**Kick-off memo: full-size general-purpose humanoid robot**

Research labs and factories that run automation trials need a walking robot of adult size. It has to work at benches, shelves and doors built for people. We will build 50 a year.

**What it must do**
- Stand 1.85 m tall and weigh 82.5 kg.
- Have 43 driven axes in all. The control group's software is written for that number.
- Hold 5 kg in each hand anywhere within reach, for as long as the job takes.
- Reach at least 800 mm from shoulder to fingertip.
- Step up and crouch: thigh raised at least 90°, knee bent at least 100°, trunk leaning forward at least 40°.
- Catch a stumble: every leg joint turns at 400°/s or more.
- Run 3.5 hours on a charge at an average of 600 W, from a 72 V supply that suits the labs' chargers.

**Safety**
- One emergency stop, reachable from behind, must cut all drives even if one switching device sticks.
- With the power off, no limb may drop.

**What it must fit**
- Tools change at the wrist on ISO 9409-1-31.5-4-M5.
- The labs' gantries lift it by two DIN 580 M8 eyes.

**Where it works**
- Indoors, dry, 10 to 35 °C, on flat floors and single steps. Expect bumps and the odd fall into the gantry's slings.

**Who makes it**
- We are a small-batch machine shop with a print room. Fifty a year will not pay for production moulds or casting dies.
- The print room's chamber is 400 mm on its longest side.

Please come back with a layout, the torque at each joint against what the drive there can give, and an honest list of where the design falls short.

# The design

**Forty-three axes and what loads them**

I share out the axes first. Six in each leg let the foot take any position and angle, and seven in each arm do the same for the hand with one to spare for the elbow. Three go to the waist, two to the neck and six to each hand: 12 + 14 + 3 + 2 + 12 = 43.

My running sum of drives, frames and battery comes to about 92 kg, not 82.5. I size for the heavier robot with both loads, 102 kg.

- Knee, rising on one leg with the 400 mm thigh at 45°: 102 × 9.81 × 0.4 × 0.71 = 284 N m.
- Hip roll, on one leg with the axis 120 mm from the middle: 102 × 9.81 × 0.12 = 120 N m.
- Ankle, over a toe 175 mm ahead: 175 N m loaded, 158 empty.
- Wrist, load 165 mm out: 5 × 9.81 × 0.165 = 8.1 N m, and about 9.0 with the hand's own weight.
- Shoulder, arm straight out: 5 × 9.81 × 0.764 = 37 N m from the load, about 58 with the arm.
- Hip pitch, hip yaw, waist roll and waist yaw: no sum yet, to be worked out before release against peaks of 396, 160, 315 and 315 N m.

**Few drives, many places**

At 50 robots a year I want few kinds of drive. Turned and milled housings round bought frameless motors, gears and bearings suit our shop, and leave a hollow shaft for the cables.

For the legs I weigh strain wave gears against planetary ones. A strain wave set has no play, but every heel strike would pass through its thin flexing cup. I choose planetary. An ordinary stage with a sun of 25 teeth and a ring of 75 gives only 4 to 1, so I would need three in a row. Stepped planets running in two rings, 75 and 72 teeth, give 48 to 1 in one train. With a 3.2 N m motor that makes 135 N m rated and 396 peak in a drum 106 mm across. Nine of these serve hip roll (held to 320), hip pitch, knees and waist (held to 315). At 480°/s the motor turns at 80 × 48 = 3,840 rpm. Hip yaw gets a 96 mm version at 28 to 1, with 160 N m peak.

In the arms the choice reverses. A tenth of a degree of gear play is 1.3 mm at the hand, 764 mm out. So shoulder, arm twist and elbow get strain wave sets at 100 to 1 in 70 mm drums: 34 N m rated and 80 momentary, limited to 48 at twist and elbow.

Forearm, wrist and neck take bought actuators. The small size, 5 N m rated, is enough for the neck (even 2 kg at the crown, 172 mm up, asks 3.4), and for forearm twist while the hand is nearly in line, but 9.0 N m rules it out at the wrist. Wrist pitch and yaw get the next size, 10 N m rated, held to 12 at peak. The yaw actuator fills the wrist, so the pitch actuator sits 145 mm up the forearm and drives through a toothed belt.

Each hand has six worm gear motors at 1,080 to 1. A worm locks itself, so the fingers hold with the power off and need no brake.

**Keeping the legs light below the hip**

A knee drive on the knee axis is the simplest answer. But a drum 400 mm below the hip has (400/152)² = 6.9 times the swing inertia of one 152 mm below it. I put it high in the thigh and drive the shin through a 42 mm crank and a link, as a parallelogram. The crank starts 60° below level and ends 60° above it, so through 120° of knee its lever never falls below 21 mm. At peak torque the link then carries 396 / 0.021 = 18.9 kN. Its eyes are the weakest section, (23 − 16) × 12 = 84 mm², at 225 MPa. Aluminium 7075-T6 yields near 500, but the notch at the bore and fatigue still have to be worked out. The crank is 42CrMo4, held by its drive on one side and by a bush in the inner thigh frame on the other.

At the ankle, one axis after the other would need a pitch drive that gives about 170 N m alone. The 96 mm drum stops at 160, so that means the 106 mm one, hanging 12 mm above the floor. Instead, two 70 mm drives sit in the calf and push the foot through rods about a steel cross. Together they pitch it, against each other they roll it. Each has a 73.5 to 1 planetary set and 85 N m peak, so pitch has 170.

**Frames and skin without moulds**

Castings and moulded shells fall out at this volume. The frames of legs, waist and arms are milled from 7075. The torso's plates are 6061, with a laser-cut 5052 bulkhead for the electronics. Deep pockets get corner radii that a long cutter can reach. Where a joint is wide enough, the link is held on both sides, by the drive and by an idler bearing opposite.

Covers are printed in PA12 and painted. The thigh's skin is about 419 mm long, too much for the chamber, so its lowest part is a separate cuff and the rest is 378. The visor must not distort what the camera behind it sees. It is smoked polycarbonate sheet drawn over one polished block, which we can mill ourselves.

**Power, cables and stopping**

The battery is 19 cells in series, 72 V and 30 Ah, and slides into the torso from behind. Supply and data run from drive to drive through the hollow shafts as loose cores, which share the twist over the shaft's whole length. Where a cable must cross a joint outside, it lies in loops or folds. Above the knee the folds give 100 mm and a full bend takes 55.

The stop button sits high on the back. It has two contacts, each opening one of two contactors in series, so one may weld and the drives still lose power. The precharge goes round both contactors, and its 1 A fuse would pass the 40 / 72 = 0.6 A that keeps the drives awake. So it too needs two switches in series, one on each contact; the model has only one yet. Once the power is gone, spring-applied brakes close in all 23 drives that we build, and the bought actuators have their own.

**Order of building**

Each drive is built and tested on the bench with its lead fitted. Then come the pelvis with the waist yaw drive, the legs from the hip roll drives down, the waist, and the torso with its electronics and battery. The chest covers and the head follow, and the arms go on last. A lead's far end unplugs from outside, so a drive comes out as a unit. The charging socket and key switch are reached through the back cover.

**Against the brief**

- Height: met, 1,850 mm.
- Mass: missed, about 92 kg by my sum, to be weighed.
- Axes: met, 43.
- Reach: met, 882 mm from shoulder axis to fingertip.
- Holding 5 kg in each hand: missed as a lasting load in every pose. Wrist (9.0 of 10 N m) and elbow (about 30 of 34) hold it. The arm twist, with the elbow bent square and the load 24 mm further out, needs about 32 of 34: too close until the parts are weighed and the sum redone. The shoulder with the arm straight out needs 58 of 34 rated. That is inside its 80 peak but just over the 57 that its reducer takes again and again, so it is a short, rare hold; about 1.8 kg lasts there. The forearm twist, with the wrist bent far aside, needs 9 of 5. The fingers' grip on 5 kg is to be tested.
- Movement: met, thigh 105°, knee 120°, trunk 45°. Not all ranges combine, and the controller must limit them. With the arm hanging 21° out and the elbow bending inward, the hand meets the thigh before 41° of bend, so the arm must turn or lift first.
- Leg speed: met on ratings with each axis moved alone, about 440°/s at the slowest, at the end of ankle roll. Missed with the ankle pitched 23° and rolled 25° at once, where the slant of the cranks leaves about 305. To be tested under load.
- Running time: missed at a steady 600 W. Full capacity gives 2,160 / 600 = 3.6 h, but I expect 3.1 h of usable charge. 3.5 h needs an average near 530 W.
- Chargers: open. Our 19 cells are full at 19 × 4.2 = 79.8 V, and a 72 V charger for 20 cells goes on to 84, so the labs must tell us theirs before release.
- Stop: missed if the precharge's only switch sticks. With a second one, to be tested.
- Holding with the power off: to be tested for arms and lifted legs. Missed on one bent leg, where the knee asks 284 N m with both loads and 256 without, and its brake holds 5 × 48 = 240, and over the toe, where the ankle asks 175 and its two brakes hold 2 × 0.8 × 73.5 = 118.
- Tool flange: partly met. Circle and pilot are to the standard, but the threads are in the hand and there is no locating pin, so a standard tool needs an adapter.
- Lifting: met for the fit, with two M8 seats beside the torso's side plates, and the eyes carry 2 × 140 = 280 kg pulled straight. The top plate's four M4 screws are to be worked out for a fall; that fall and knocks on the covers are to be tested.
- Heat at 35 °C: two fans blow out through slots in the back cover's sides; to be tested.
- Print chamber: met on its longest side, 378 of 400 mm. The chest shell is 373 wide and also 333 high, so I need the other two sides.

Three weak spots remain. With both hands loaded, standing on the toe's edge asks 175 N m of the ankle's 170, so the gait must avoid it. Hip roll and hip yaw carry the leg on their output bearings alone, with an estimated static safety of only 1.2 when the other hip axes peak together. Leaning forward 45° with both loads held out asks about 200 N m of the waist's 135 rated, which is again a short-time load; a longer lean must rest on the brakes of item 1.

**Still to do**

The model that follows has none of these changes yet. All eight hold up its release.

1. Brakes above 284 / 48 = 5.9 N m at knees and waist, where they also hold long leans, and 175 / (2 × 73.5) = 1.2 at the ankles; margin and room to be worked out.
2. Hip roll and yaw bearings with 2 / 1.2 = 1.7 times the capacity, as shocks ask for 2; wider drums.
3. Ankle drives above 175 / 2 = 87.5 N m peak and 480 × 400 / 305 = 630°/s, with stronger gears and more current.
4. All loads again with the new mass. I see no cheap way down to 82.5 kg: may the robot weigh more?
5. Shoulder pitch and roll drives for over 58 N m lasting, and the 10 N m actuator for forearm twist.
6. A battery of 30 × 3.5 / 3.1 = 34 Ah, about 1.5 kg heavier. At the same density it is 235 × 4 / 30 = 31 mm taller and runs into the shoulder drives, so its shape is to be worked out.
7. M5 threads and the locating pin in the wrist yoke. The hand's screws stand where the threads belong, so its own fastening is to be worked out with them.
8. A second precharge switch, on the stop button's other contact.

design.py (build123d, millimetres) builds the pieces and their assembly, and ends with product, the parts list, where each made piece names the folder of its shop programs. Part 1 of 6:

FILE: design.py
"""Qinglong, a full-size humanoid with 43 driven axes. Millimetres; +x is the robot's left, +y its back."""
import math
from collections import defaultdict, namedtuple
from contextlib import contextmanager
from dataclasses import dataclass, replace
from functools import cache, partial

from build123d import *


# ---- Axes, upright: heights over the floor and distances from the middle
HEIGHT = 1850
ANKLE_Z, SHIN, THIGH = 65, 387, 400
KNEE_Z = ANKLE_Z + SHIN
HIP_Z = KNEE_Z + THIGH
HIP_ROLL_Z, WAIST_Z, SHOULDER_Z, NECK_Z = 972, 1127, 1520, 1678
HIP_X, LEG_X, SHOULDER_X = 120, 98, 220
UPPER_ARM, FOREARM, ELBOW_OFFSET = 300, 300, 24
ARM_FORWARD, ARM_OUT, ELBOW_BENT = 8, 21, 24.5
THUMB_SWUNG, THUMB_BENT = {"left": 48, "right": 14}, 10
# ---- Fits and screws
GAP = 1  # between a link and the next
PRESS, TIGHT, JOURNAL, SLIP, BOND = 0.02, 0.04, 0.01, 0.03, 0.06  # on the diameter; TIGHT: bushes, and large pins in aluminium; JOURNAL: m5 in a small ball bearing
RUNNING, PIVOT_PRESS, CENTRED = 0.03, 0.03, 0.01  # a pivot pin under its size, for the wrapped bushes, and over its seat in steel; the play of a pilot that centres a strain wave set
LEAD_IN = 0.5
PITCH = {2: 0.4, 2.5: 0.45, 3: 0.5, 4: 0.7, 5: 0.8, 6: 1, 8: 1.25}
CLEARANCE = {2: 2.4, 2.5: 2.9, 3: 3.4, 4: 4.5, 5: 5.5, 6: 6.6, 8: 9}
COUNTERBORE = {2: 4.2, 2.5: 4.9, 3: 6, 4: 7.6, 5: 9.2, 6: 10.8}
HEADS = {"ISO4762": {2: (3.8, 2), 2.5: (4.5, 2.5), 3: (5.5, 3), 4: (7, 4), 5: (8.5, 5), 6: (10, 6)},
         "ISO7380": {2.5: (4.7, 1.4), 3: (5.7, 1.65), 4: (7.6, 2.2), 5: (9.5, 2.75), 6: (10.5, 3.3), 8: (14, 4.4)},
         "TAPPING": {2.2: (4.2, 1.8), 2.9: (5.5, 2.4)}}
CAP, BUTTON, TAPPING = HEADS
PX, NX, PY, NY, PZ, NZ = (1, 0, 0), (-1, 0, 0), (0, 1, 0), (0, -1, 0), (0, 0, 1), (0, 0, -1)
CUT, KEEP = Mode.SUBTRACT, Mode.INTERSECT
# A set of screws: the way their heads look, where the heads bear, the thickness they clamp, how deep they are sunk
Bolts = namedtuple("Bolts", "m length way seats grip sunk head", defaults=(0, CAP))
# Dowels, pressed through a plate into the piece that carries it: the way that the plate's outer face looks, where they are flush with it, its thickness
Dowels = namedtuple("Dowels", "d length way seats grip")


def polar(r, angle, u=0, v=0):
    return (u + r * math.cos(math.radians(angle)), v + r * math.sin(math.radians(angle)))


def circle_of(pcd, count, first=0):
    return [polar(pcd / 2, first + k * 360 / count) for k in range(count)]


def aim(at, way, across=None):
    """A frame at a point, its z along way and its x along across."""
    return Plane(at, across or (PY if abs(Vector(way).X) > 0.9 else PX), way).location


WALL = 2.5
# Thigh, left leg: z, inner side, outer side, ridge from, ridge to, front, back, depth of the front facets
THIGH_ROWS = [(480, 60, 138, 76, 120, -52, 46, 26), (560, 55, 150, 74, 124, -60, 56, 27), (650, 49, 161, 73, 129, -73, 64, 22), (715, 44, 166, 73, 133, -79, 68, 20),
              (760, 39, 197, 72, 160, -74, 68, 24), (815, 34, 199, 70, 170, -62, 66, 18), (870, 37, 198, 70, 170, -61, 66, 18), (925, 45, 196, 70, 170, -61, 66, 18)]
HIP_CHEEK = [(0, 30), (30, 30), (64, 72), (64, 176), (42, 202), (0, 202)]  # radius about the hip and x: the round top of the fork, which passes under the waist yaw drive when the leg rolls inward
# Shin: z, half width, half ridge, front, back, depth of the front facets
SHIN_ROWS = [(110, 37, 19, -35, 30, 14), (160, 32, 16, -36, 29, 18), (210, 37, 19, -41, 38, 22), (280, 52, 23, -50, 56, 35), (335, 57, 23, -53, 58, 42),
             (390, 51, 23, -54, 56, 38), (440, 42, 23, -55, 46, 28), (505, 38, 24, -53, 40, 22)]
# Shoulder cap and upper arm, from the shoulder: z, inner side, outer side, half depth, corner radius
CAP_ROWS = [(-129, -43, 43, 48.5, 33), (-90, -44, 44, 48.5, 30), (-72, -43.5, 43.5, 48.5, 26), (-58, -43, 43, 50.5, 23), (0, -40, 40, 50.5, 14)]
SLEEVE_ROWS = [(-295, -33, 24, 42, 14), (-240, -33, 32, 43, 20), (-172, -39.5, 39.5, 46, 29), (-160, -40, 40.5, 48, 30), (-131, -42, 43, 48, 33)]
# Head: z, half width, front, back
HEAD_ROWS = [(1640, 36, -48, 42), (1652, 47, -67, 54), (1668, 59, -85, 64), (1695, 72, -97, 77), (1737, 82, -103, 90), (1778, 83, -98, 92), (1808, 75, -83, 81),
             (1830, 58, -60, 63), (1844, 34, -33, 39), (HEIGHT, 8, -5, 11)]
VISOR_EDGE = [(0, 1658), (47, 1660, 30), (70, 1700, 120), (79, 1775, 100), (57, 1834, 44), (0, 1834)]
VISOR_SEAT = -47  # the y of the flat land on which the visor is trimmed and bonded
# Collar: z, half width, half depth, corner radius
COLLAR_ROWS = [(1536, 93, 82, 8), (1548, 93, 82, 8), (1576, 90, 67, 26), (1588, 72, 61, 42), (1608, 56, 54, 48), (1634, 51, 50, 48)]
# Chest: the corners of its facets on one side
CHEST_CORNERS = [(75, -120, 1478), (72, -124, 1400), (66, -122, 1240), (54, -113, 1210), (98, -112, 1403), (83, -113, 1240), (86, -86, 1544), (92, -30, 1576), (166, -28, 1569),
                 (166, -62, 1514), (169, -65, 1452), (187, -22, 1440), (171, -26, 1230), (148, -61, 1182), (162, -24, 1182), (187, 60, 1440), (171, 66, 1230), (158, 62, 1182),
                 (116, 128, 1205), (124, 138, 1240), (124, 138, 1478), (86, 92, 1544), (92, 32, 1576), (166, 32, 1569), (166, 74, 1514)]
CHEST_MIDDLE, CHEST_HALF = (0, 7, 1380), (187, 131, 198)
SHOULDER_STEP = [(166, 1600), (166, 1453), (192, 1430), (220, 1430), (220, 1600)]
# Palm, left hand, from its flange: z, palm side, back, thumb side, far side, corner radius
PALM_ROWS = [(-133, -14, 15, -43, 43, 9), (-110, -18, 19, -44, 44, 13), (-80, -25, 23, -43, 42, 17), (-55, -26, 23, -40, 36, 19), (-28, -20, 21, -27, 26, 19),
             (-12, -26, 26, -26, 26, 25), (0, -27, 27, -27, 27, 26)]
# ---- Drives; their insides. z = 0 is the face that seats on a link, the output looks up
Motor = namedtuple("Motor", "od stack length gap bore rim torque grams")  # frameless: outside, stack, over the windings, air gap and bore diameters, bare rim, N m, stator and rotor
# Planetary train with stepped planets and two rings (Wolfrom): module, teeth of sun, planet, its step, fixed ring and output ring; the thickness of the free cage's plates
Gears = namedtuple("Gears", "module sun planet step ring output cage")
# Driver board: diameter, bolt circle, room over it; circle and diameter of the phase pins; width of the supply sockets, of the row of their solder pins, and of the side port;
# x and y of the sockets of encoder and brake, and the angle at which their mouths look
Driver = namedtuple("Driver", "d pcd bay pins pin socket window port encoder brake")
BALL_W, COVER_T, BOARD_T, PAD_T, FLOOR_T = 5, 2.5, 1.6, 0.5, 2
SEAL, SEAL_W, SEAL_LIP = (3.5, 4), 4.5, 0.4  # section and width; its seat; how far the lip is spread
PORT_LINING, GROMMET_T, LEAD_HOLE = 1.5, 3, 6.5
BOARD_SCREWS, PHASE_ANGLES, LEAD_ANGLE = (90, 215, 325), (52, 128, 270), 238  # on the board; the uneven phase pins key it
SPIGOT, WELL, BRAKE_DISC, RING_T, ENCODER_GAP = 1.2, 2.5, 1.2, 1.5, 0.5
OUTPUT_PILOT, ROTOR_NECK, ROTOR_RING, OUTPUT_RING = 16, 24, 36, 21
ROTOR_WEB, HUB_SHORT, FLANGE_SPIGOT, TUBE_TOP, PLANETS = 3, 4, 4, 3, 5
SHIM, NIP = 0.2, 0.03  # at each ring of an output bearing: peeled to suit the bearing's own width, so that the screws squeeze the ring by the nip before their faces meet
STATOR_KEY, STATOR_KEY_PLAY = (5, 4), 0.05  # a half-round ear on the stack's rear end, which clocks the phase pins: diameter and length
STUB_BEARING, TUBE_BEARING_W = (15, 24, 5), 4  # 6802


@dataclass(frozen=True)
class Drive:
    name: str
    od: float
    mount: tuple  # bolt circle, thread, screw length, grip in the link
    tie: tuple  # thread, length, sunk
    plate: float  # thickness of the link that it seats on
    pilot: tuple  # in that link: diameter, height
    dowel: tuple  # between that link, gear housing and ring: diameter, length
    bearing: tuple  # crossed rollers: bore, outside, width, static rating in kN, grams
    face: float  # diameter of the output flange
    output: tuple  # bolt circle, thread, count, screw length, grip in the link, dowel, its length, their number
    web: float  # thickness of the reducer's output member
    nose: float  # reducer: its spigot in the gear housing, its ring's width and pilot bore, its length on the rotor shaft
    ring: float
    ring_bore: float
    sun: float
    wall: float  # between reducer and motor
    brake_room: float
    motor: Motor
    ball: tuple  # rotor bearings: bore, outside, number
    rotor_seal: tuple  # lip seal between gear room and brake, in the front bearing's seat: bore, width
    tube_ball: tuple  # the cable tube's sealed bearing: bore, outside, number
    board: Driver

    out = property(lambda d: d.plate + GAP)
    bearing_front = property(lambda d: d.pilot[1] - SEAL_W)
    bearing_back = property(lambda d: d.bearing_front - d.bearing[2])
    ring_front = property(lambda d: d.bearing_back - d.nose)
    ring_back = property(lambda d: d.ring_front - d.ring)
    gears_back = property(lambda d: d.ring_back + SPIGOT + 0.5)
    ball_front = property(lambda d: d.ring_back + SPIGOT - d.rotor_seal[1] - 0.5)  # of the front rotor bearing, behind its seal
    shimmed = property(lambda d: d.bearing_back - SHIM + NIP)  # the face that presses on the outer ring's shim
    shoulder = property(lambda d: d.bearing_front + SHIM - NIP)  # the flange's, which presses on the inner ring's
    pilot_play = property(lambda d: SLIP if d.large else CENTRED)  # of both housings on the reducer's ring
    floor = property(lambda d: d.ring_back - d.wall)
    overhang = property(lambda d: (d.motor.length - d.motor.stack) / 2)
    stack_front = property(lambda d: d.floor - d.brake_room - d.overhang)
    stack_back = property(lambda d: d.stack_front - d.motor.stack)
    rings = property(lambda d: d.stack_back - ROTOR_WEB - RING_T)  # the face of the encoder's two targets
    back = property(lambda d: d.rings - ENCODER_GAP - RING_T)
    deck = property(lambda d: d.back - FLOOR_T)
    parts = property(lambda d: d.deck - PAD_T - BOARD_T)  # the board's face, which looks at the cover
    rim = property(lambda d: d.parts - d.board.bay)
    end = property(lambda d: d.rim - COVER_T)
    hub = property(lambda d: d.ball[1] + 3.5)
    tube = property(lambda d: d.tube_ball[0])
    centring = property(lambda d: d.tube + 6)  # the flange's spigot in the reducer
    large = property(lambda d: d.od > 80)  # the link's screws end in its ring gear


HIP_DRIVE = Drive("Hip", 106, (96, 5, 25, 4.5), (3, 40, 3), 10, (85, 8.5), (5, 20), (50, 80, 13, 20.9, 270), 65, (41, 6, 8, 35, 8.5, 5, 30, 4), 7, 1.5, 26, 82, 9, 6, 1,
                  Motor(96, 22, 33, 72, 60, 2.5, 3.2, (560, 215)), (17, 26, 6803), (20, 4), (12, 18, 6701), Driver(84, 56, 8.9, 76, 3, 16, 19, 27, (-12, -20, -90), (-27, -23.5, 0)))
YAW_DRIVE = replace(HIP_DRIVE, name="Yaw", od=96, mount=(88, 4, 30, 5.5), tie=(3, 35, 4.5), pilot=(75, 3.5), dowel=(), output=(41, 6, 8, 40, 9.5, 4, 32, 1), web=6, ring=19, ring_bore=80, sun=6,
                    motor=Motor(85, 23, 34, 63, 51, 2.2, 2.4, (460, 191)))
ARM_DRIVE = Drive("Arm", 70, (63, 3, 30, 2.7), (2.5, 25, 2.7), 6, (55, 3.5), (), (40, 56, 8, 5.7, 60), 45, (30, 4, 6, 25, 2.7, 3, 26, 1), 4.5, 8, 5.5, 54, 5.5, WELL, 5,
                  Motor(60, 10, 19, 43, 33, 1.8, 0.5, (138, 54)), (15, 24, 6802), (18, 3), (10, 15, 6700), Driver(59, 41, 5.4, 51, 1.6, 10.4, 15, 19, (-6, -14.5, -90), (9.25, -11, 90)))
ANKLE_DRIVE = replace(ARM_DRIVE, name="Ankle", mount=(63, 3, 35, 2.7), tie=(2.5, 30, 2.7), output=(30, 4, 6, 25, 4.5, 3, 24, 1), web=5, ring=10.5)  # the arm drive's housings round a wider reducer
SPLINE_PITCH, SPLINE_RECESS, FLEXSPLINE_BOSS = 51, 1.5, 38  # the strain wave set's pitch circle; the depth of the plain pilot behind its teeth
CLAMP_T, CLAMP_RELIEF = 2, 0.5  # the clamp touches only the flexspline's boss, and stands so far off its diaphragm
SHAFT_FLAT, INPUT_PLAY, DOWEL_OUT, DOWEL_FLOAT = 0.8, 0.02, 4, 0.3
# Each kind: its size, its gears, N m rated and peak at the output, degrees a second, the brake's N m, grams of ring (steel, in an aluminium rim), output member, input and planets
Kind = namedtuple("Kind", "drive gears rated peak speed brake grams")
KINDS = {"Hip": Kind(HIP_DRIVE, Gears(1, 25, 25, 22, 75, 72, 1.5), 135, 396, 480, 5, (380, 260, 19, 240)),
         "Yaw": Kind(YAW_DRIVE, Gears(1, 25, 25, 20, 75, 70, 1.5), 60, 160, 500, 3, (200, 200, 12, 150)),
         "Ankle": Kind(ANKLE_DRIVE, Gears(0.5, 40, 30, 28, 100, 98, 1), 29, 85, 480, 0.8, (85, 75, 6, 60)),
         "Arm": Kind(ARM_DRIVE, None, 34, 80, 200, 0.8, (75, 35, 45))}
STRAIN_WAVE_RATIO = -100
DRUM_GUARDS = {"Hip": (44, 46, 5), "Yaw": (36, 40, 4)}  # on the exposed drums: width, length, how far they stand out
# Bought actuators, both with the same face: the small one for neck and forearm twist, the large one for wrist pitch and yaw
Servo = namedtuple("Servo", "name size d length boss rated peak grams")  # size of its strain wave gear; diameter and length of the case, height of its rear boss; N m; case and output
SERVOS = SERVO, WRIST_SERVO = Servo("Actuator", 11, 40, 44, 6, 5, 12, (190, 40)), Servo("Wrist actuator", 14, 52, 54, 2, 10, 24, (350, 50))
WRIST_PEAK = 12  # N m: the current limit of the wrist's drivers, for which belt and screws are sized
SERVO_PLATE, SERVO_FLANGE, SERVO_PILOT, SERVO_BORE = 4, 26, 8, 6
SERVO_MOUNT, SERVO_OUTPUT = 34, 18
SERVO_OUT = SERVO_PLATE + GAP
# Idler: a hub that goes through a 10 thick ear into a thin section bearing
IDLER_BEARING, IDLER_EAR, IDLER_PILOT, IDLER_FLANGE, IDLER_PCD = (50, 65, 7), 10, 55, (76, 4), 66
# ---- Pelvis, in heights over the floor
BACK_FLANGE_Y, DECK_Z, DECK_FOOT = 66, 1015, (44, 40, 962)  # the foot's half width, front and lower end
DECK_RIB = (975, 10, 10)  # each foot runs on round the drum as a rib: the height where it leaves the foot, the y where it meets the deck, the radius at both ends
BACK_SEAT_Y = BACK_FLANGE_Y + HIP_DRIVE.out
WAIST_YAW_AT = aim((0, 0, DECK_Z), PZ, NY)
HIP_ROLL_AT = [aim((side * HIP_X, BACK_SEAT_Y, HIP_ROLL_Z), NY, (side, 0, 0)) for side in (1, -1)]
DECK_BOLTS = Bolts(6, 16, PY, [(x, BACK_SEAT_Y - 4, z) for x in (-35, 35) for z in (972, 1008)], 6, 4)
DECK_DOWELS = Dowels(8, 20, PY, [(x, BACK_SEAT_Y, 990) for x in (-35, 35)], HIP_DRIVE.plate)
PELVIS_COVER = (62, 928, 1025, BACK_SEAT_Y - HIP_DRIVE.end)  # half width, bottom, top, back: flush with the hip roll drives, over the legs' plugs
PELVIS_COVER_BOLTS = Bolts(3, 10, PY, [(x, BACK_SEAT_Y + 3, z) for x, z in ((-50, 945), (50, 945), (0, 1018))], 3, PELVIS_COVER[3] - BACK_SEAT_Y, BUTTON)
# Cable clips: the face that each is screwed to looks along its z, and the cable runs along its y
TRUNK, FLAT, FEED = 7, 2.2, 4  # the legs' cable, the thickness of the flat one below the knees, and the head's
Clip = namedtuple("Clip", "d wall width reach m length")  # reach: from the screw to the cable's side; its screw
CLIPS = {"Cable clip": Clip(TRUNK, 1.5, 12, 6.5, 5, 10), "Flat cable clip": Clip(FLAT, 1.2, 8, 6, 3, 6), "Small cable clip": Clip(FEED, 1.2, 8, 6, 3, 6)}
POST = (5, 8, 80, 8)  # carries a leg's clip from the pelvis wall out to the hip roll drive's port: thread, hexagon, length, stud
POSTS_AT = [aim((side * 50, BACK_SEAT_Y, 1001), PY, PZ) for side in (1, -1)]
COUPLING = (16, 40, 12)  # parts the cable beyond a hollow shaft: width, length along its y, height
# ---- Hip roll bracket, about the point where roll and yaw cross
YAW_SEAT_Z, ROLL_PLATE, ROLL_RING, ROLL_LUG = -37, 11.5, -30, (18, 56)  # the top of the ring round the yaw drive; half width and face of the lug on its front
ROLL_FLANGE_AT, HIP_YAW_AT = aim((0, BACK_SEAT_Y, 0), NY, PZ), [aim((0, 0, YAW_SEAT_Z), NZ, (side, -1, 0)) for side in (1, -1)]
# ---- Hip bracket and thigh, about the hip pitch axis, x from the middle of the leg
THIGH_SEAT_X, KNEE_DRIVE_Z, THIGH_GAP, THIGH_PLATE = 37, -152, 22, 10
THIGH_FLANGE_X, HIP_TOP, HIP_WALL = THIGH_SEAT_X - HIP_DRIVE.out, HIP_ROLL_Z + YAW_SEAT_Z - YAW_DRIVE.out - HIP_Z, 13
HIP_PITCH_AT, KNEE_DRIVE_AT = aim((THIGH_SEAT_X, 0, 0), NX, PZ), aim((THIGH_SEAT_X, 0, KNEE_DRIVE_Z), NX, NZ)
YAW_FLANGE_AT = aim((HIP_X - LEG_X, 0, HIP_TOP + YAW_DRIVE.out), NZ, (*polar(1, 22.5), 0))
UNDER_EAR = (2, 6)  # two of the yaw flange's eight holes lie over the outer ear and stay empty
HIP_IDLER_AT = aim((-THIGH_GAP - THIGH_PLATE, 0, 0), NX, PZ)
HIP_GUARD_BOLTS = Bolts(3, 8, NY, [(1, -37, HIP_TOP - 7), (-8, -37, HIP_TOP - 7)], 2, head=BUTTON)
SPACER, SPACER_PITCH, SPACER_Z = (20, 56), 36, (-75, -290)
SPACER_BOLTS = Bolts(6, 60, NX, [(-THIGH_GAP - 7, y, z) for k in (-0.5, 0.5) for y, z in ((k * SPACER_PITCH, SPACER_Z[0]), (0, SPACER_Z[1] + k * SPACER_PITCH))], 7 + 2 * THIGH_GAP, 3)
SPACER_PIN, THIGH_CLIP_Z = (6, 60), -246  # one pin through each spacer lines the two frames up
HIP_COUPLING_Y, KNEE_COUPLING = 34, (-10, -182)  # y; y and z
THIGH_COVER_HOLES = {"inner": [(16, -125), (16, -235)], "outer": [(22, -235)], "cuff": [(14, -345)]}  # y, z
THIGH_SEAM_Z, KNEE_SEAM_Z, FORK = 538, 495, (74, 167, 773, 128, 752)  # the fork's two sides, the height of its corners, x and z of its point
FORK_GUARD = [(-90, 734), (-71, 734), (-69.5, 746), (-43, 787), (-46, 787), (-72, 747.5), (-90, 747.5)]  # y, z: it leans back, clear of the hip when the thigh is raised
# ---- Knee: a parallelogram of crank, link and the shin's lug
KNEE_CRANK, KNEE_CRANK_DOWN, KNEE_PIN, LINK_PIN, LINK_T, LINK_EYE, LINK_PLAY = 42, 60, 16, 14, 12, 11.5, 0.2
CRANK_AXLE, CRANK_COLLAR, CRANK_JOURNAL, CRANK_BORE = 23, 29, 20, 10  # the steel crank runs on into the inner frame, which takes over half of the link's thrust
LUG = polar(KNEE_CRANK, -KNEE_CRANK_DOWN)
KNEE_PAD = [(0, 423), (16, 425, 14), (30, 500, 10), (27, 513, 4)]
KNEE_PAD_Y = -47
KNEE_PAD_BOLTS = Bolts(2.9, 9.5, PY, [(0, KNEE_PAD_Y + WALL, z) for z in (442, 480)], WALL, head=TAPPING)
# ---- Shin, about the knee
CALF_Y, CALF_Z, CALF_SEAT_X, CALF_R = 12, (-96, -170), 26, 39
ANKLE_CRANK_AT = [aim((side * CALF_SEAT_X, CALF_Y, z), (side, 0, 0), PY) for side, z in zip((1, -1), CALF_Z)]
ANKLE_DRIVE_AT = [place * Rot(0, 0, -45 * side) for side, place in zip((1, -1), ANKLE_CRANK_AT)]  # their ports look forward and up
ANKLE_LEVER, ANKLE_CRANK_T, ANKLE_BOSS, ANKLE_FORK, ANKLE_PIN, BALL_HALF = 48, 7, 3.5, (22, 30), 10, 8
Pivot = namedtuple("Pivot", "d length puller", defaults=(0,))  # a hardened pin; the thread by which it is drawn from a blind seat
PIVOTS = KNEE_PIVOT, LINK_PIVOT, ROLL_PIVOT, PITCH_PIVOT, WRIST_PIVOT = Pivot(KNEE_PIN, 65), Pivot(LINK_PIN, 40), Pivot(ANKLE_PIN, 60, 6), Pivot(ANKLE_PIN, 24, 6), Pivot(SERVO_BORE, 16, 3)
ROD_X = CALF_SEAT_X + ANKLE_DRIVE.out + ANKLE_CRANK_T + ANKLE_BOSS + BALL_HALF
ROD_D, ROD_END, ROD_THREAD, ROD_SHAFT = 8, 33, 12, 14
ROD_BALL, ROD_COLLAR, ROD_EYE = 20, 12, (26, 6.5)  # diameters; and the eye's width
SHIN_CLIP = aim((GAP - THIGH_GAP, -8, -38), NX, NY)
ROD_SPANS = [math.hypot(CALF_Y, SHIN + z) for z in CALF_Z]
SHIN_WAIST, SHIN_COVER_HOLES, SHIN_SEAM_Y = 17, {"front": [(-9, -232), (-7, -300)], "calf": [(11, -246), (10, -300)]}, 2
# ---- Foot, about the ankle
SOLE_T, FOOT_T, CLEVIS_GAP, CLEVIS_FRONT = 5, 10, 21, -30
FOOT_TOP = SOLE_T + FOOT_T - ANKLE_Z
FOOT_EDGE = [(25, -175, 4), (44, -128, 10), (44, -60, 10), (35, 75, 16)]
INSTEP_CORNERS = [(25, -175, 0), (24, -174, 7), (44, -128, 0), (38, -126, 14), (44, -62, 0), (25, -72, 28), (16, -32, 43), (36, -32, 0)]  # x, y, over the foot plate
CLEVIS_BOLTS = Bolts(5, 12, NZ, [(x, y, FOOT_TOP - 4.5) for x in (-12, 12) for y in (-12, 42)], 4.5, FOOT_T - 4.5)
INSTEP_BOLTS = Bolts(2.9, 9.5, NZ, [(0, -120, FOOT_TOP - 3), (-15, -55, FOOT_TOP - 3), (15, -55, FOOT_TOP - 3)], 3, FOOT_T - 3, TAPPING)
# ---- Waist, about the point where roll and pitch cross
YOKE_FLANGE_Z, YOKE_BASE, YOKE_HALF, YOKE_FRONT = DECK_Z + HIP_DRIVE.out - WAIST_Z, (-94, -77), 57, -63
YOKE_WAY_Z, YOKE_WAY_D, YOKE_COUPLING_AT = -69, 11, aim((0, 34, YOKE_BASE[1]), PZ)
YOKE_CLIPS = [aim((side * 40, BACK_SEAT_Y, -61), PY, (side, 0, 0)) for side in (1, -1)]
YOKE_YAW_AT, WAIST_ROLL_AT = aim((0, 0, DECK_Z - WAIST_Z), PZ, NY), aim((0, BACK_SEAT_Y, 0), NY, PZ)
ROLL_IDLER_AT = aim((0, YOKE_FRONT - IDLER_EAR, 0), NY, PZ)
FRONT_PLATE_BOLTS = Bolts(5, 16, NY, [(x, YOKE_FRONT - 4.5, sum(YOKE_BASE) / 2) for x in (-45, -15, 15, 45)], 4.5, 5.5)
FRONT_PLATE_DOWELS = Dowels(5, 20, NY, [(x, YOKE_FRONT - IDLER_EAR, sum(YOKE_BASE) / 2) for x in (-30, 30)], IDLER_EAR)
CROSS_HALF, CROSS_SPLIT = 62, -46
CROSS_EDGE = [(YOKE_FRONT + GAP, -38, 8), (-28, -58, 20), (28, -58, 20), (BACK_FLANGE_Y, -38, 8), (BACK_FLANGE_Y, 38, 8), (28, 58, 20), (-28, 58, 20), (YOKE_FRONT + GAP, 38, 8)]
WAIST_PITCH_AT = aim((CROSS_HALF - HIP_DRIVE.plate, 0, 0), PX, NZ)
PITCH_IDLER_AT = aim((-CROSS_HALF - GAP - IDLER_EAR, 0, 0), NX, PZ)
CROSS_CAP_BOLTS = Bolts(5, 20, NX, [(CROSS_SPLIT - 10, y, z) for y in (-53.5, 56) for z in (-32, 32)], 10, 6)
CROSS_CAP_DOWELS = Dowels(5, 24, NX, [(-CROSS_HALF, y, z) for y, z in ((-41, -44), (42, 44))], CROSS_HALF + CROSS_SPLIT)
# ---- Torso, in heights over the floor
BASE_Z, BASE_T, SIDE_X, SIDE_T, SIDE_HALF, TOP_Z, TOP_T, BULKHEAD_T = 1215, 10, 148, 8, 40, 1557, 6, 3
FLOOR_Z, SIDE_OUT, BULKHEAD_Y = BASE_Z + BASE_T, SIDE_X + SIDE_T, -SIDE_HALF - BULKHEAD_T
EAR_BOLTS = Bolts(6, 16, PZ, [(x, y, BASE_Z + 3.5) for x in (70, 96) for y in (-22, 22)], 3.5, BASE_T - 3.5)
EAR_DOWELS = Dowels(5, 20, PZ, [(83, y, FLOOR_Z) for y in (-22, 22)], BASE_T)
BASE_CLIPS = [aim((side * 58, 70, BASE_Z), NZ, (-side, 0, 0)) for side in (1, -1)]
SIDE_BOLTS = Bolts(4, 16, NZ, [(SIDE_X + 3.3, y, BASE_Z + 4.5) for y in (-30, 0, 30)], BASE_T - 4.5, 4.5)
TOP_BOLTS = Bolts(4, 16, PZ, [(SIDE_X + SIDE_T / 2, y, TOP_Z + TOP_T) for y in (-20, 20)], TOP_T, head=BUTTON)
BULKHEAD_BOLTS = Bolts(4, 10, NY, [(SIDE_X + SIDE_T / 2 - 1, BULKHEAD_Y, z) for z in (1264, 1350, 1445)], BULKHEAD_T, head=BUTTON)
SHOULDER_PITCH_AT = aim((SIDE_OUT - ARM_DRIVE.plate, 0, SHOULDER_Z), PX, PZ)
NECK_YAW_AT = aim((0, 0, TOP_Z + TOP_T - SERVO_PLATE), PZ)
SHELL_BOLTS = Bolts(3, 8, PX, [(SIDE_OUT + 3, 22, 1245)], 3, 40, BUTTON)
SEAT_BOLTS = Bolts(3, 20, PX, [(SIDE_OUT + 14, y, 1466) for y in (-14, 14)], 14, 10, BUTTON)
CHEST_TOP_BOLTS = Bolts(3, 8, PZ, [(x, 0, TOP_Z + TOP_T + 3) for x in (-108, 108)], 3, 20, BUTTON)
HOIST_X, HOIST_BOSS, HOIST_Z = 142, 22, 1571  # seats for the eyes of a gantry, DIN 580 M8, next to the side plates
CHEST_SEAM = [(76, 1479), (165, 1515), (200, 1515), (200, 1600)]
BATTERY = (230, 10, 122, 235)  # width, front, back, height
BATTERY_PANEL = [(x, 1275) for x in (-24, 24)]  # its key switch and charging socket
BATTERY_BOLTS = Bolts(5, 12, PZ, [(x, y, FLOOR_Z + 4) for x in (-123, 123) for y in (46, 86)], 4)
BATTERY_PLUG = (27, 63, 52, 100, 18)  # x, y and height, on its top
STAY, STAY_Z = (40, 4, 120), (1350, 1445)  # an angle from each side plate to the battery's upper half: leg, wall, length; its screws
STAY_AT = [Pos(side * BATTERY[0] / 2, SIDE_HALF, sum(STAY_Z) / 2) * Rot(0, 90 - 90 * side, 0) for side in (1, -1)]
STAY_BOLTS = [Bolts(4, 10, PY, [(SIDE_X + SIDE_T / 2 - 1 - BATTERY[0] / 2, STAY[1], z - sum(STAY_Z) / 2) for z in STAY_Z], STAY[1], head=BUTTON),
              Bolts(5, 12, PX, [(STAY[1], 28, z - sum(STAY_Z) / 2) for z in STAY_Z], STAY[1])]
FAN, FAN_Z = (50, 15, 40), 1290  # size, depth, hole pitch
FAN_BOLTS = Bolts(4, 20, NX, [(SIDE_X - FAN[1], y, FAN_Z + z) for y, z in circle_of(FAN[2] * 2 ** 0.5, 2, 45)], FAN[1], head=BUTTON)
DUCT, AIR_SLOTS = (-26, 56, 29, 2), (6, 52, 5, 8, 7)  # front, back, half height, wall; the slots' ends, width, pitch and number
DUCT_BOLTS = Bolts(3, 8, PX, [(SIDE_OUT + DUCT[3], y, FAN_Z) for y in (-31, 31)], DUCT[3], head=BUTTON)
HEAT_SHIELD = (200, 120, 4)  # on the battery, behind the motion computer's fins
LIDAR_Z, LIDAR_D, LIDAR_FOOT_Y, LIDAR_RIM_Y, LIDAR_TIP_Y = 1406, 92, -87, -125, -145
LIDAR_BOLTS = Bolts(3, 50, NY, [(x, LIDAR_FOOT_Y - 3, LIDAR_Z + z) for x, z in circle_of(102, 4, 45)], BULKHEAD_Y - LIDAR_FOOT_Y + 3)
PORT_Z, PORT_D, PORT_Y, SOUND_HOLES = 1514, 18, -103, [(x, 1487) for x in (-54, -18, 18, 54)]
STOP_AT = aim((0, 100, 1508), PY)
POWER_BOARD, POWER_HOLES, POWER_AT, POWER_SPACER = (130, 90), (120, 80), aim((-71, -SIDE_HALF, 1427), PY, PX), 5.5
# Its sockets: x, y (downward) and, for those that lie on an edge, the way that they look
POWER_SOCKETS = {"right leg": (-46, 45, (0, 1)), "waist": (-4, 45, (0, 1)), "left leg": (18, 45, (0, 1)), "24 V in": (39, 45, (0, 1)),
                 "right arm": (2, -45, (0, -1)), "left arm": (20, -45, (0, -1)), "converter": (40, -45, (0, -1)), "neck": (-14, -36, (0, 0)), "brake resistor": (-25, 38, (0, 0)),
                 "motion computer": (28, 13, (0, 0)), "front units": (28, 2, (0, 0)), "stop button": (-46, -36, (0, 0)), "control": (-54, -22, (0, 0)), "contactor coils": (-30, -36, (0, 0)),
                 "left fan": (-57, -12, (0, 0)), "right fan": (-57, -3, (0, 0)), "thermal switch": (-48, -12, (0, 0))}
FUSE_PEG = (-6, -30.4, 2.4)  # of a blade fuse's holder: from its socket, and diameter
POWER_BOLTS = Bolts(3, 10, PZ, [(i * POWER_HOLES[0] / 2, j * POWER_HOLES[1] / 2, POWER_SPACER + BOARD_T) for i in (-1, 1) for j in (-1, 1)], POWER_SPACER + BOARD_T)
DEPTH_CAMERA, REAR_CAMERA_Z = (76, 22, 22), 944
# The wide cameras hang under the base and look out beneath the chest's skirt: x, y and heading of the left ones
WIDE_CAMERAS = [aim((side * x, y, BASE_Z), NZ, (side * u, v, 0)) for side in (1, -1) for x, y, angle in ((82, -61, -55), (94, 96, 50)) for u, v in [polar(1, angle)]]
WIDE_CAMERA, WIDE_TILT, WIDE_LEAD_HOLES = (14, 22), 45, [(side * x, y) for side in (1, -1) for x, y in ((130, -46), (139, 66))]  # diameter and length
WIDE_LENS_AT = Location((14, 0, 25), (0, WIDE_TILT, 0))
WIDE_BOLTS = Bolts(3, 8, PZ, [(0, y, 3) for y in (-13.5, 13.5)], 3, head=BUTTON)
# What is bought, grams, width, height, depth, cooling fins, where
Unit = namedtuple("Unit", "what grams w h d fins places")
UNIT_FOOT, UNIT_EAR = 2, 10
PLATFORM_Z, PLATFORM_T = 1706, 4
UNITS = {"Motion computer": Unit("motion computer 24 V 45 W, EtherCAT master, 4 Ethernet, 8 CAN, 6 USB 3, Wi-Fi 6 and 5G on outside antennas", 1000, 190, 105, 42, 16, [aim((0, -SIDE_HALF, 1292), PY, PX)]),
         "Perception computer": Unit("perception computer 24 V 75 W, 400 TOPS, with heat sink and fan", 850, 110, 100, 48, 10, [aim((0, BULKHEAD_Y, 1304), NY, PX)]),
         "Contactor": Unit("DC contactor 100 V 150 A, coil 24 V with diode", 210, 36, 56, 38, 0, [aim((36, -SIDE_HALF, 1405), PY, PX)]),
         "Converter": Unit("DC-DC converter 72 V to 24 V 480 W", 380, 44, 108, 26, 5, [aim((106, -SIDE_HALF, 1408), PY, PX)]),
         "Bus branch unit": Unit("EtherCAT branch unit with 4 CAN FD ports, 24 V 3 W", 90, 30, 70, 18, 0, [aim((x, BULKHEAD_Y, 1410), NY, PX) for x in (-100, 100)]),
         "Speaker": Unit("enclosed speaker 8 ohm 3 W", 40, 36, 36, 16, 0, [aim((-108, BULKHEAD_Y, 1290), NY, PX)]),
         "Brake resistor": Unit("aluminium-housed brake resistor 4.7 ohm 100 W, 1.5 kW for 2 s, with a thermal switch that opens at 100 C", 115, 28, 66, 24, 0, [aim((97, BULKHEAD_Y, 1285), NY, PX)]),
         "Inertial unit": Unit("inertial measurement unit 24 V 1 W", 35, 24, 20, 12, 0, [aim((0, -56, FLOOR_Z), PZ)]),
         "Limb converter": Unit("DC-DC converter 72 V to 24 V 120 W, with fuse", 35, 23, 50, 12, 0, []),
         "Stereo camera": Unit("stereo camera, USB 3, 5 V 2 W", 70, 66, 22, 24, 0, [aim((0, -56, PLATFORM_Z), NZ)]),
         "Face display": Unit("face display 3.5 inch on a foot, USB, 5 V 2 W", 80, 66, 16, 84, 0, [aim((0, -32, PLATFORM_Z + PLATFORM_T), PZ)]),
         "Voice module": Unit("voice module with 4 microphones, USB, 5 V 1 W", 30, 46, 32, 12, 0, [aim((0, 36, PLATFORM_Z + PLATFORM_T), PZ)])}
ON_BULKHEAD, IN_HEAD = list(UNITS)[:7], list(UNITS)[9:]
UNDER_TOP = {"Limb converter": aim((-48, 0, TOP_Z), NZ, PY), "Contactor": aim((52, 0, TOP_Z), NZ, PY)}  # the neck's converter, and the first of the two contactors
NECK_CLIP = aim((-44, 0, TOP_Z + TOP_T), PZ, NX)
FRONT_CAMERA_AT = aim((0, -93, BASE_Z + 6), NZ)
# ---- Neck and head
NECK_PITCH_AT = aim((20, 0, NECK_Z), PX, PZ)
NECK_FOOT = 11
NECK_RING = (44, 1636, 1656)  # radius, bottom, top
NECK_RING_BOLTS = Bolts(3, 8, PX, [(27, y, 1643) for y in (-6, 6)], 3, 20, BUTTON)
HEAD_BOLTS = Bolts(3, 8, PX, [(55, 13, PLATFORM_Z + 6)], 3, 40, BUTTON)
# ---- Shoulder and upper arm, hanging straight, about the shoulder; both arms share all pieces
ARM_SPAN, CHEEK_T, TWIST_SEAT_Z = 36, 7, -123
CHEEK_OUT, SHOULDER_FLANGE_X = ARM_SPAN + CHEEK_T, SIDE_OUT + GAP - SHOULDER_X
ARM_SEAT_Y = ARM_DRIVE.out - ARM_SPAN
SHOULDER_CUP = (78, 6.5)  # the bracket holds the roll drive in a cup: its outside diameter and its depth
PITCH_FLANGE_AT, SHOULDER_ROLL_AT = aim((SHOULDER_FLANGE_X - ARM_DRIVE.out, 0, 0), PX, PY), aim((0, ARM_SEAT_Y, 0), NY, PX)
ARM_TWIST_AT, ARM_FLANGE_AT = aim((0, 0, TWIST_SEAT_Z), NZ, PY), aim((0, 0, TWIST_SEAT_Z), NZ, PX)
SHOULDER_CHEEK_BOLTS = Bolts(3, 10, NZ, [(x, ARM_SPAN + CHEEK_T / 2, TWIST_SEAT_Z - 2.7) for x in (-13, 0, 13)], 2.7, ARM_DRIVE.plate - 2.7)
SHOULDER_CHEEK_DOWELS = Dowels(3, 12, NZ, [(x, ARM_SPAN + CHEEK_T / 2, TWIST_SEAT_Z - ARM_DRIVE.plate) for x in (-6.5, 6.5)], ARM_DRIVE.plate)
CAP_BOLTS = Bolts(3, 8, NY, [(x, -CHEEK_OUT - 3, z) for x, z in circle_of(46, 4, 45)], 3, 6, BUTTON)
ELBOW_DRIVE_AT = aim((-ELBOW_OFFSET, ARM_SEAT_Y, -UPPER_ARM), NY, NZ)
UPPER_ARM_HALF = 25
ARM_WALL_END, ARM_RUN_OUT = -246, 18  # the upper arm's side walls end at this z; the inner one runs out into the web with this radius
ARM_RIB = (15, -290, 10, 40)  # the outer one runs on beside the elbow drive, past its first screws: height, z of the toe, radii at root and toe
SLEEVE_BOLTS = {side: [Bolts(3, 8, (k, 0, 0), [(k * (UPPER_ARM_HALF + 3), side * 13, z)], 3, 30, BUTTON) for k, z in ((1, -180), (-1, -205))] for side in (-1, 1)}
# ---- Elbow, about its axis
ELBOW_DISC, IDLER_DISC, ELBOW_HALF, ELBOW_BLOCK = 76, 58, 25, (-112, -88)
TWIST_BEARING, TWIST_HUB = (30, 42, 7), 10  # 6806, which carries the forearm with the actuator; the length of the hub in it
ELBOW_FLANGE_AT, FOREARM_TWIST_AT = aim((0, ARM_SEAT_Y, 0), NY, NZ), aim((ELBOW_OFFSET, 0, ELBOW_BLOCK[0] + TWIST_HUB + SERVO_PLATE), NZ, PX)
ELBOW_DOWELS = Dowels(3, 12, NY, [(ELBOW_OFFSET + x, -CHEEK_OUT, -93) for x in (-19, 19)], CHEEK_T)
ELBOW_BOLTS = Bolts(4, 10, NY, [(ELBOW_OFFSET + side * x, -ARM_SPAN - 2.7, z) for side in (1, -1) for x, z in ((17, -105), (9, -95))], 2.7, CHEEK_T - 2.7)
ELBOW_SLOT, ELBOW_GROOVE = (ELBOW_OFFSET + 4, 7, -35, -62), (-45, 23, 3.5)  # x, width and ends; the groove that leads the cores to it from under the cap: angle, inner radius, depth
ARM_CONVERTER_AT = aim((ELBOW_OFFSET, ARM_SPAN, -62), NY, PX)  # inside the idler cheek
# The caps on the two cheeks: diameter and height of the raised disc, diameter over all; their screws
ELBOW_CAPS = {-1: (58, 4, 74), 1: (50, 4.6, 50)}
ELBOW_CAP_BOLTS = {side: Bolts(2, 6, (0, side, 0), [(x, side * (CHEEK_OUT + 2), z) for x, z in circle_of(pcd, count)], 2, 3) for side, pcd, count in ((-1, 67, 12), (1, 42, 4))}
# ---- Forearm and wrist, about the wrist
FOREARM_TOP, FOREARM_HALF, FOREARM_WALL_END = FOREARM + ELBOW_BLOCK[0] - GAP, 28, 45
FOREARM_INNER, FOREARM_OUTER = 30, 34  # half depth between its two plates and over them
WRIST_MOTOR_Z, WRIST_R, TRUNNION, WRIST_SERVO_ROOM = 145, 27, 12, WRIST_SERVO.d + 0.6
YOKE_GAP, YOKE_EAR, YOKE_KNEE, YOKE_FOOT, HAND_Z = 31, 5, -36, (25, 29), -64  # the yoke's legs draw in from the knee's z to the foot's half widths, inside and outside
TWIST_FLANGE_AT, WRIST_PITCH_AT = aim((0, 0, FOREARM_TOP + SERVO_OUT), NZ, PX), aim((0, -FOREARM_INNER, WRIST_MOTOR_Z), NY, PX)
WRIST_YAW_AT = aim((YOKE_GAP - SERVO_OUT, 0, 0), PX, PY)
PULLEY_D, PULLEY_FLANGE, PULLEY_W, BELT_W, BELT_T, KEY_HOLE = 43.42, 47, 10.6, 9, 1.9, 3.2  # 5MGT, 28 teeth
# The belt is set to 280 N a span (320 Hz when plucked), more than half of the 539 N that the peak torque pulls. An eccentric under the actuator's case lifts it in its slots
BELT_TAKE_UP, ECCENTRIC = 0.7, (16, 0.9, 3.5, 10, 6)  # diameter, throw, width; its hexagon, and the width over that
ECCENTRIC_AT = aim((0, -FOREARM_INNER, WRIST_MOTOR_Z - (WRIST_SERVO.d + ECCENTRIC[0]) / 2), PY, PX)
ECCENTRIC_BOLT = Bolts(4, 10, PZ, [(ECCENTRIC[1], 0, ECCENTRIC[4])], ECCENTRIC[4])
FOREARM_COVER = (29, FOREARM_OUTER + 14, 118)  # half width, y of its face, z of its step
FOREARM_COVER_BOLTS = Bolts(2.5, 8, NY, [(x, -FOREARM_OUTER - 3, FOREARM_TOP - 5) for x in (-25, 25)], 3, 14)
FOREARM_POST_Z = ECCENTRIC_AT.position.Z - 12  # under the eccentric, which a socket reaches through the cheek's upper window
FOREARM_POST_BOLT = Bolts(2.5, 6, NY, [(0, -FOREARM_OUTER - 2.5, FOREARM_POST_Z)], 2.5, 14)  # between the belt's two spans
FOREARM_CHEEK_BOLTS = Bolts(2.5, 6, PY, [(x, FOREARM_INNER + 1.4, z) for x in (-25, 25) for z in (FOREARM_WALL_END + 6, 172)], 1.4, 2.6)
FOREARM_CHEEK_DOWELS = Dowels(3, 10, PY, [(x, FOREARM_OUTER, z) for x, z in ((-25, FOREARM_WALL_END + 16), (25, 164))], FOREARM_OUTER - FOREARM_INNER)
INSERT_EDGE = [(-18, -14, 17), (18, -14, 17), (18, 52, 2), (-18, 52, 2)]
HAND_BOLTS = Bolts(5, 16, PZ, [(*p, HAND_Z + 3.2) for p in circle_of(31.5, 4, 45)], 3.2, 2.8, BUTTON)  # circle and pilot of ISO 9409-1-31.5-4-M5; no pin, and the threads are in the hand
# ---- Hand, the left one, from its flange; fingers about their knuckles, the palm side to -x
KNUCKLE_Z, FINGER_PITCH, FINGER_LEAN, PHALANX, FINGERTIP = -142.5, 21, 5, 42, 34
GEARMOTOR, GEARMOTOR_HEAD, HEX, FINGER_HALF, FINGER_SLOT = (5, 44), 7, 5, 9.4, 5.3  # half width and length; radius of the head
HEX_PLAY = 0.2  # of a knuckle shaft in its printed socket, filled with glue

LEVER, LEVER_T, WORM_WHEEL = 11, 2, (11.5, -4, 1)  # the steel lever that takes a knuckle shaft's torque into the nylon; the gear motor's wheel: diameter, from and to
FINGER_CRANK, FINGER_CRANK_UP, LINK_Y, FINGER_PIN, FINGER_LINK_PIN = 5.2, 42, (5.2, 6.2), 2.5, 1.5
FINGER_LINK_ENDS = [polar(FINGER_CRANK, 180 - FINGER_CRANK_UP), polar(FINGER_CRANK, FINGER_CRANK_UP, 0, -PHALANX)]
FINGER_LINK_BOW, MOTOR_BOLT = (-5, -2), Bolts(2, 6, NX, [(-10, 0, 14)], 3, 20)  # the link goes round the knuckle shaft; the screw holds a gear motor in its pocket
SWING_BOLT, THUMB_BOLT = MOTOR_BOLT._replace(way=PX, seats=[(10, 0, 14)], sunk=45), MOTOR_BOLT._replace(sunk=0)
THUMB_AXIS, THUMB_KNUCKLE, THUMB_LEAN, THUMB_TIP = (-17, -32, -52), (38, 0, -58), 15, 42
THUMB_KNUCKLE_AT, THUMB_UPRIGHT, THUMB_HALF = Location(THUMB_KNUCKLE, (0, -THUMB_LEAN, 0)), aim((0, 0, 0), NX, NY), 8.6
PALM_HATCH, PALM_ROOM = (-14, 30, -122, -64), (-9, 14)  # y and z; x
HATCH_BOLTS = Bolts(2.2, 6.5, NX, [(PALM_ROOM[0] - 2, y, -114) for y in (0, 21)], 2, 20, TAPPING)
HAND_BOARD = (-12, 28, -95, -66)
INSERT_HOLE = 6.4


# ======== Sketches and features ========
HOLES = []  # every hole of the piece last built, for the programs: (mouth, way in, diameter, depth, kind)


def disc(d, u=0, v=0):
    return Face(Wire.make_circle(d / 2, Plane((u, v, 0))))


def contour(corners):
    """A closed wire through corners (u, v) or (u, v, radius)."""
    points, turns = [Vector(c[0], c[1]) for c in corners], []
    for k, (corner, p) in enumerate(zip(corners, points)):
        a, b = (points[k - 1] - p).normalized(), (points[(k + 1) % len(points)] - p).normalized()
        r, half = corner[2] if len(corner) > 2 else 0, math.acos(a.dot(b)) / 2
        turns.append((p + a * (r / math.tan(half)), p + (a + b).normalized() * (r / math.sin(half) - r), p + b * (r / math.tan(half))) if r else (p,))
    return joined(turns)


def joined(turns):
    edges = []
    for turn, following in zip(turns, turns[1:] + turns[:1]):
        if len(turn) == 3:
            edges.append(Edge.make_three_point_arc(*turn))
        if (following[0] - turn[-1]).length > 1e-6:
            edges.append(Edge.make_line(turn[-1], following[0]))
    return Wire(edges)


def outline(*corners):
    return Face(contour(corners))


def both_sides(*corners):
    """The corners of one half, and their mirror image in u."""
    return [*corners, *[(-c[0], *c[1:]) for c in corners[::-1] if c[0]]]


def frame(u0, u1, v0, v1, r=0):
    return outline((u0, v0, r), (u1, v0, r), (u1, v1, r), (u0, v1, r))


def wrapped(*circles):
    """The outline that a belt takes round circles (u, v, radius), counter-clockwise; a negative radius is a hollow."""
    normals, turns = [], []
    for a, b in zip(circles, circles[1:] + circles[:1]):
        normals.append(math.degrees(math.atan2(b[1] - a[1], b[0] - a[0]) - math.acos((a[2] - b[2]) / math.dist(a[:2], b[:2]))))
    for k, (u, v, r) in enumerate(circles):
        sweep = (normals[k] - normals[k - 1]) % 360 - 360 * (r < 0)
        turns.append(tuple(Vector(*polar(r, normals[k - 1] + sweep * f, u, v)) for f in (0, 0.5, 1)))
    return Face(joined(turns))


def slot(a, b, width):
    return wrapped((*a, width / 2), (*b, width / 2))


def pad(axis, sketches, a, b, mode=Mode.ADD):
    """Extrudes sketches from a to b along an axis. They lie in (y, z) for x, (x, z) for y and (x, y) for z."""
    plane, way = {"x": (Plane.YZ.offset(a), PX), "y": (Plane.XZ.offset(-a), PY), "z": (Plane.XY.offset(a), PZ)}[axis]
    faces = [plane * s for s in (sketches if isinstance(sketches, list) else [sketches])]
    extrude(Sketch(faces), amount=b - a, dir=way, mode=mode)


def spin(corners, mode=Mode.ADD, at=Location()):
    """Revolves a profile of (radius, z) about z."""
    add(Solid.revolve(Plane.XZ * outline(*corners), 360, Axis.Z).moved(at), mode=mode)


def sleeve(bore, outside, z0, z1):
    return [(bore / 2, z0), (outside / 2, z0), (outside / 2, z1), (bore / 2, z1)]


def drill(mouths, way, d, depth, kind="drill"):
    """Holes from the mouths along way. kind: drill, through, flat (a counterbore), tap, tap through; ream, ream blind and bore have a lead-in."""
    way = Vector(way)
    mouth = [(d / 2 + LEAD_IN, 0), (d / 2, LEAD_IN)] if kind.startswith(("ream", "bore")) else [(d / 2, 0)]
    hole = Solid.revolve(Plane.XZ * outline((0, 0), *mouth, (d / 2, depth), (0, depth)), 360, Axis.Z)
    HOLES.extend((Vector(p), way, d, depth, kind) for p in mouths)
    add([hole.moved(Plane(p, z_dir=way).location) for p in mouths], mode=CUT)


def clear(bolts, thickness=None):
    """Clearance holes and counterbores in the piece that the screws clamp."""
    way = Vector(bolts.way)
    if bolts.sunk:
        d = COUNTERBORE[bolts.m] if bolts.head == CAP else HEADS[bolts.head][bolts.m][0] + 0.6
        drill([Vector(p) + way * bolts.sunk for p in bolts.seats], -way, d, bolts.sunk, "flat")
    drill(bolts.seats, -way, CLEARANCE.get(bolts.m, bolts.m + 0.4), thickness or bolts.grip, "through")


def thread(bolts, through=None):
    """Tapped holes in the piece that the screws go into: blind, or through a thickness."""
    way, run_out = -Vector(bolts.way), 1.5 * PITCH.get(bolts.m, 1)
    mouths, depth = [Vector(p) + way * bolts.grip for p in bolts.seats], bolts.length - bolts.grip + run_out
    if bolts.head == TAPPING:
        drill(mouths, way, round(0.78 * bolts.m, 1), through or depth)
    elif through:
        drill(mouths, way, bolts.m, through, "tap through")
    else:
        drill(mouths, way, round(bolts.m - PITCH[bolts.m], 2), depth + run_out + 0.1)
        drill(mouths, way, bolts.m, depth, "tap")


def dowel_holes(dowels, plate=False):
    """Tight through the plate, or a close fit in the piece that carries it; the two are reamed while they are screwed together."""
    way = Vector(dowels.way)
    if plate:
        drill(dowels.seats, -way, dowels.d - PRESS, dowels.grip, "ream")
    else:
        drill([Vector(p) - way * dowels.grip for p in dowels.seats], -way, dowels.d + SLIP, dowels.length - dowels.grip + 0.5, "ream blind")


def posts(bolts, d, outward, within=None):
    """Bosses of a cover, from the face that the screws go into to its skin."""
    way = Vector(bolts.way)
    bosses = [Solid.make_cylinder(d / 2, outward, Plane(Vector(p) - way * bolts.grip, z_dir=way)) for p in bolts.seats]
    add([s for boss in bosses for s in (boss & within if within else boss).solids()])


def spot(place, x=0, y=0, z=0):
    return (place * Location((x, y, z))).position


def heading(place, way=PZ):
    return spot(place, *way) - place.position


def moved(bolts, place):
    return bolts._replace(way=heading(place, tuple(bolts.way)), seats=[spot(place, *p) for p in bolts.seats])


def flipped(bolts, axis=0):
    """The same screws, mirrored in x (0) or y (1)."""
    flip = lambda p: tuple(-v if k == axis else v for k, v in enumerate(p))
    return bolts._replace(way=flip(bolts.way), seats=[flip(p) for p in bolts.seats])


def clip_bolt(name, place=Location()):
    clip = CLIPS[name]
    return moved(Bolts(clip.m, clip.length, PZ, [(0, 0, clip.wall)], clip.wall, head=BUTTON), place)


def evenly(rows, count):
    """Rows at even steps, on curves through the given ones that never overshoot them."""
    steps = [math.hypot(b[0] - a[0], max(abs(v - u) for u, v in zip(a[1:], b[1:]))) for a, b in zip(rows, rows[1:])]
    rates = [[(v - u) / h for u, v in zip(a, b)] for a, b, h in zip(rows, rows[1:], steps)]
    slopes = [rates[0], *([2 * p * q / (p + q) if p * q > 0 else 0 for p, q in zip(a, b)] for a, b in zip(rates, rates[1:])), rates[-1]]
    out = []
    for i in range(count):
        s, k = i * sum(steps) / (count - 1), 0
        while k < len(steps) - 1 and s > steps[k]:
            s, k = s - steps[k], k + 1
        t, h = s / steps[k], steps[k]
        out.append([(1 + 2 * t) * (1 - t) ** 2 * a + t * (1 - t) ** 2 * h * p + t * t * (3 - 2 * t) * b + t * t * (t - 1) * h * q
                    for a, b, p, q in zip(rows[k], rows[k + 1], slopes[k], slopes[k + 1])])
    return out


def flow(rows, section, count=14):
    """A smooth solid along z through rows (z, sizes); section turns the sizes into a wire."""
    return Solid.make_loft([section(*row[1:]).moved(Location((0, 0, row[0]))) for row in evenly(rows, count)])


def inset(corners, wall):
    """A counter-clockwise outline drawn in by a wall."""
    out = []
    for before, (u, v, r), after in zip(corners[-1:] + corners[:-1], corners, corners[1:] + corners[:1]):
        a, b = Vector(before[1] - v, u - before[0]).normalized(), Vector(v - after[1], after[0] - u).normalized()
        shift = (a + b) * (wall / (1 + a.dot(b)))
        out.append((u + shift.X, v + shift.Y, max(r - wall, 1)))
    return out


def cushion(x0, x1, y0, y1, r, wall=0):
    return contour(inset([(x0, y0, r), (x1, y0, r), (x1, y1, r), (x0, y1, r)], wall))


def oval(half, y0, y1, fullness=2.4):
    """A full ellipse, which starts at the back."""
    bulge = lambda c: math.copysign(abs(c) ** (2 / fullness), c)
    points = [Vector(half * bulge(u), (y0 + y1) / 2 + (y1 - y0) / 2 * bulge(v)) for u, v in circle_of(2, 16, 90)]
    return Wire([Edge.make_spline(points, periodic=True, parameters=list(range(17)))])


def mirrored(make, *sizes):
    left = make(*sizes)
    with BuildPart() as twin:
        add(left.mirror(Plane.YZ))
    return twin.part


# ======== The skin: each gives the outside, or with a wall the room inside ========
def faceted(x0, x1, ridge0, ridge1, front, back, facet, wall):
    """Section of thigh and shin: a flat ridge, two facets, round flanks and back."""
    return contour(inset([(ridge0, front, 4), (ridge1, front, 4), (x1, front + facet, 24), (x1, back, 24), (x0, back, 24), (x0, front + facet, 24)], wall))


@cache
def thigh_skin(wall=0):
    with BuildPart() as skin:
        add(flow(THIGH_ROWS, partial(faceted, wall=wall), 20))
        top = [(max(r - wall, 0), x + wall * (1 if x < HIP_X else -1)) for r, x in HIP_CHEEK]
        drum = Solid.revolve(Plane.XZ * outline(*[(r, x, 12 * (r > 0)) for r, x in top]), 360, Axis.Z).moved(aim((0, 0, HIP_Z), PX, NZ))
        add(Solid.make_box(240, 200, 90, Plane((0, -100, HIP_Z + 6))).cut(drum), mode=CUT)
    return skin.part


@cache
def shin_skin(wall=0):
    return flow(SHIN_ROWS, lambda half, ridge, front, back, facet: faceted(-half, half, -ridge, ridge, front, back, facet, wall), 18)


def limb_section(x0, x1, half, r, wall=0):
    return cushion(x0, x1, -half, half, r, wall)


@cache
def cap_skin(wall=0):
    _, _, side, half, r = CAP_ROWS[-1]
    with BuildPart() as skin:
        add(flow(CAP_ROWS, partial(limb_section, wall=wall), 16))
        add(Solid.revolve(outline((0, wall - half), (side - wall, wall - half, r - wall), (side - wall, half - wall, r - wall), (0, half - wall)), -180, Axis.Y))
    return skin.part


@cache
def sleeve_skin(wall=0):
    return flow(SLEEVE_ROWS, partial(limb_section, wall=wall), 22)


def thinner(rows, wall):
    """Rows (z, half width, front, back) of the room inside a dome."""
    out = []
    for before, row, after in zip([rows[0], *rows], rows, [*rows[1:], rows[-1]]):
        slope = math.atan2(before[1] - after[1], after[0] - before[0])
        side = wall * math.cos(slope)
        out.append((row[0] - wall * math.sin(slope), row[1] - side, row[2] + side, row[3] - side))
    return out


@cache
def head_skin(wall=0):
    return flow(thinner(HEAD_ROWS, wall), oval, 22)


@cache
def collar_skin(wall=0):
    rows = [(z - wall * (1560 < z < 1600), half - wall, depth - wall, r - wall) for z, half, depth, r in COLLAR_ROWS]
    return flow(rows, lambda half, depth, r: cushion(-half, half, -depth, depth, r), 16)
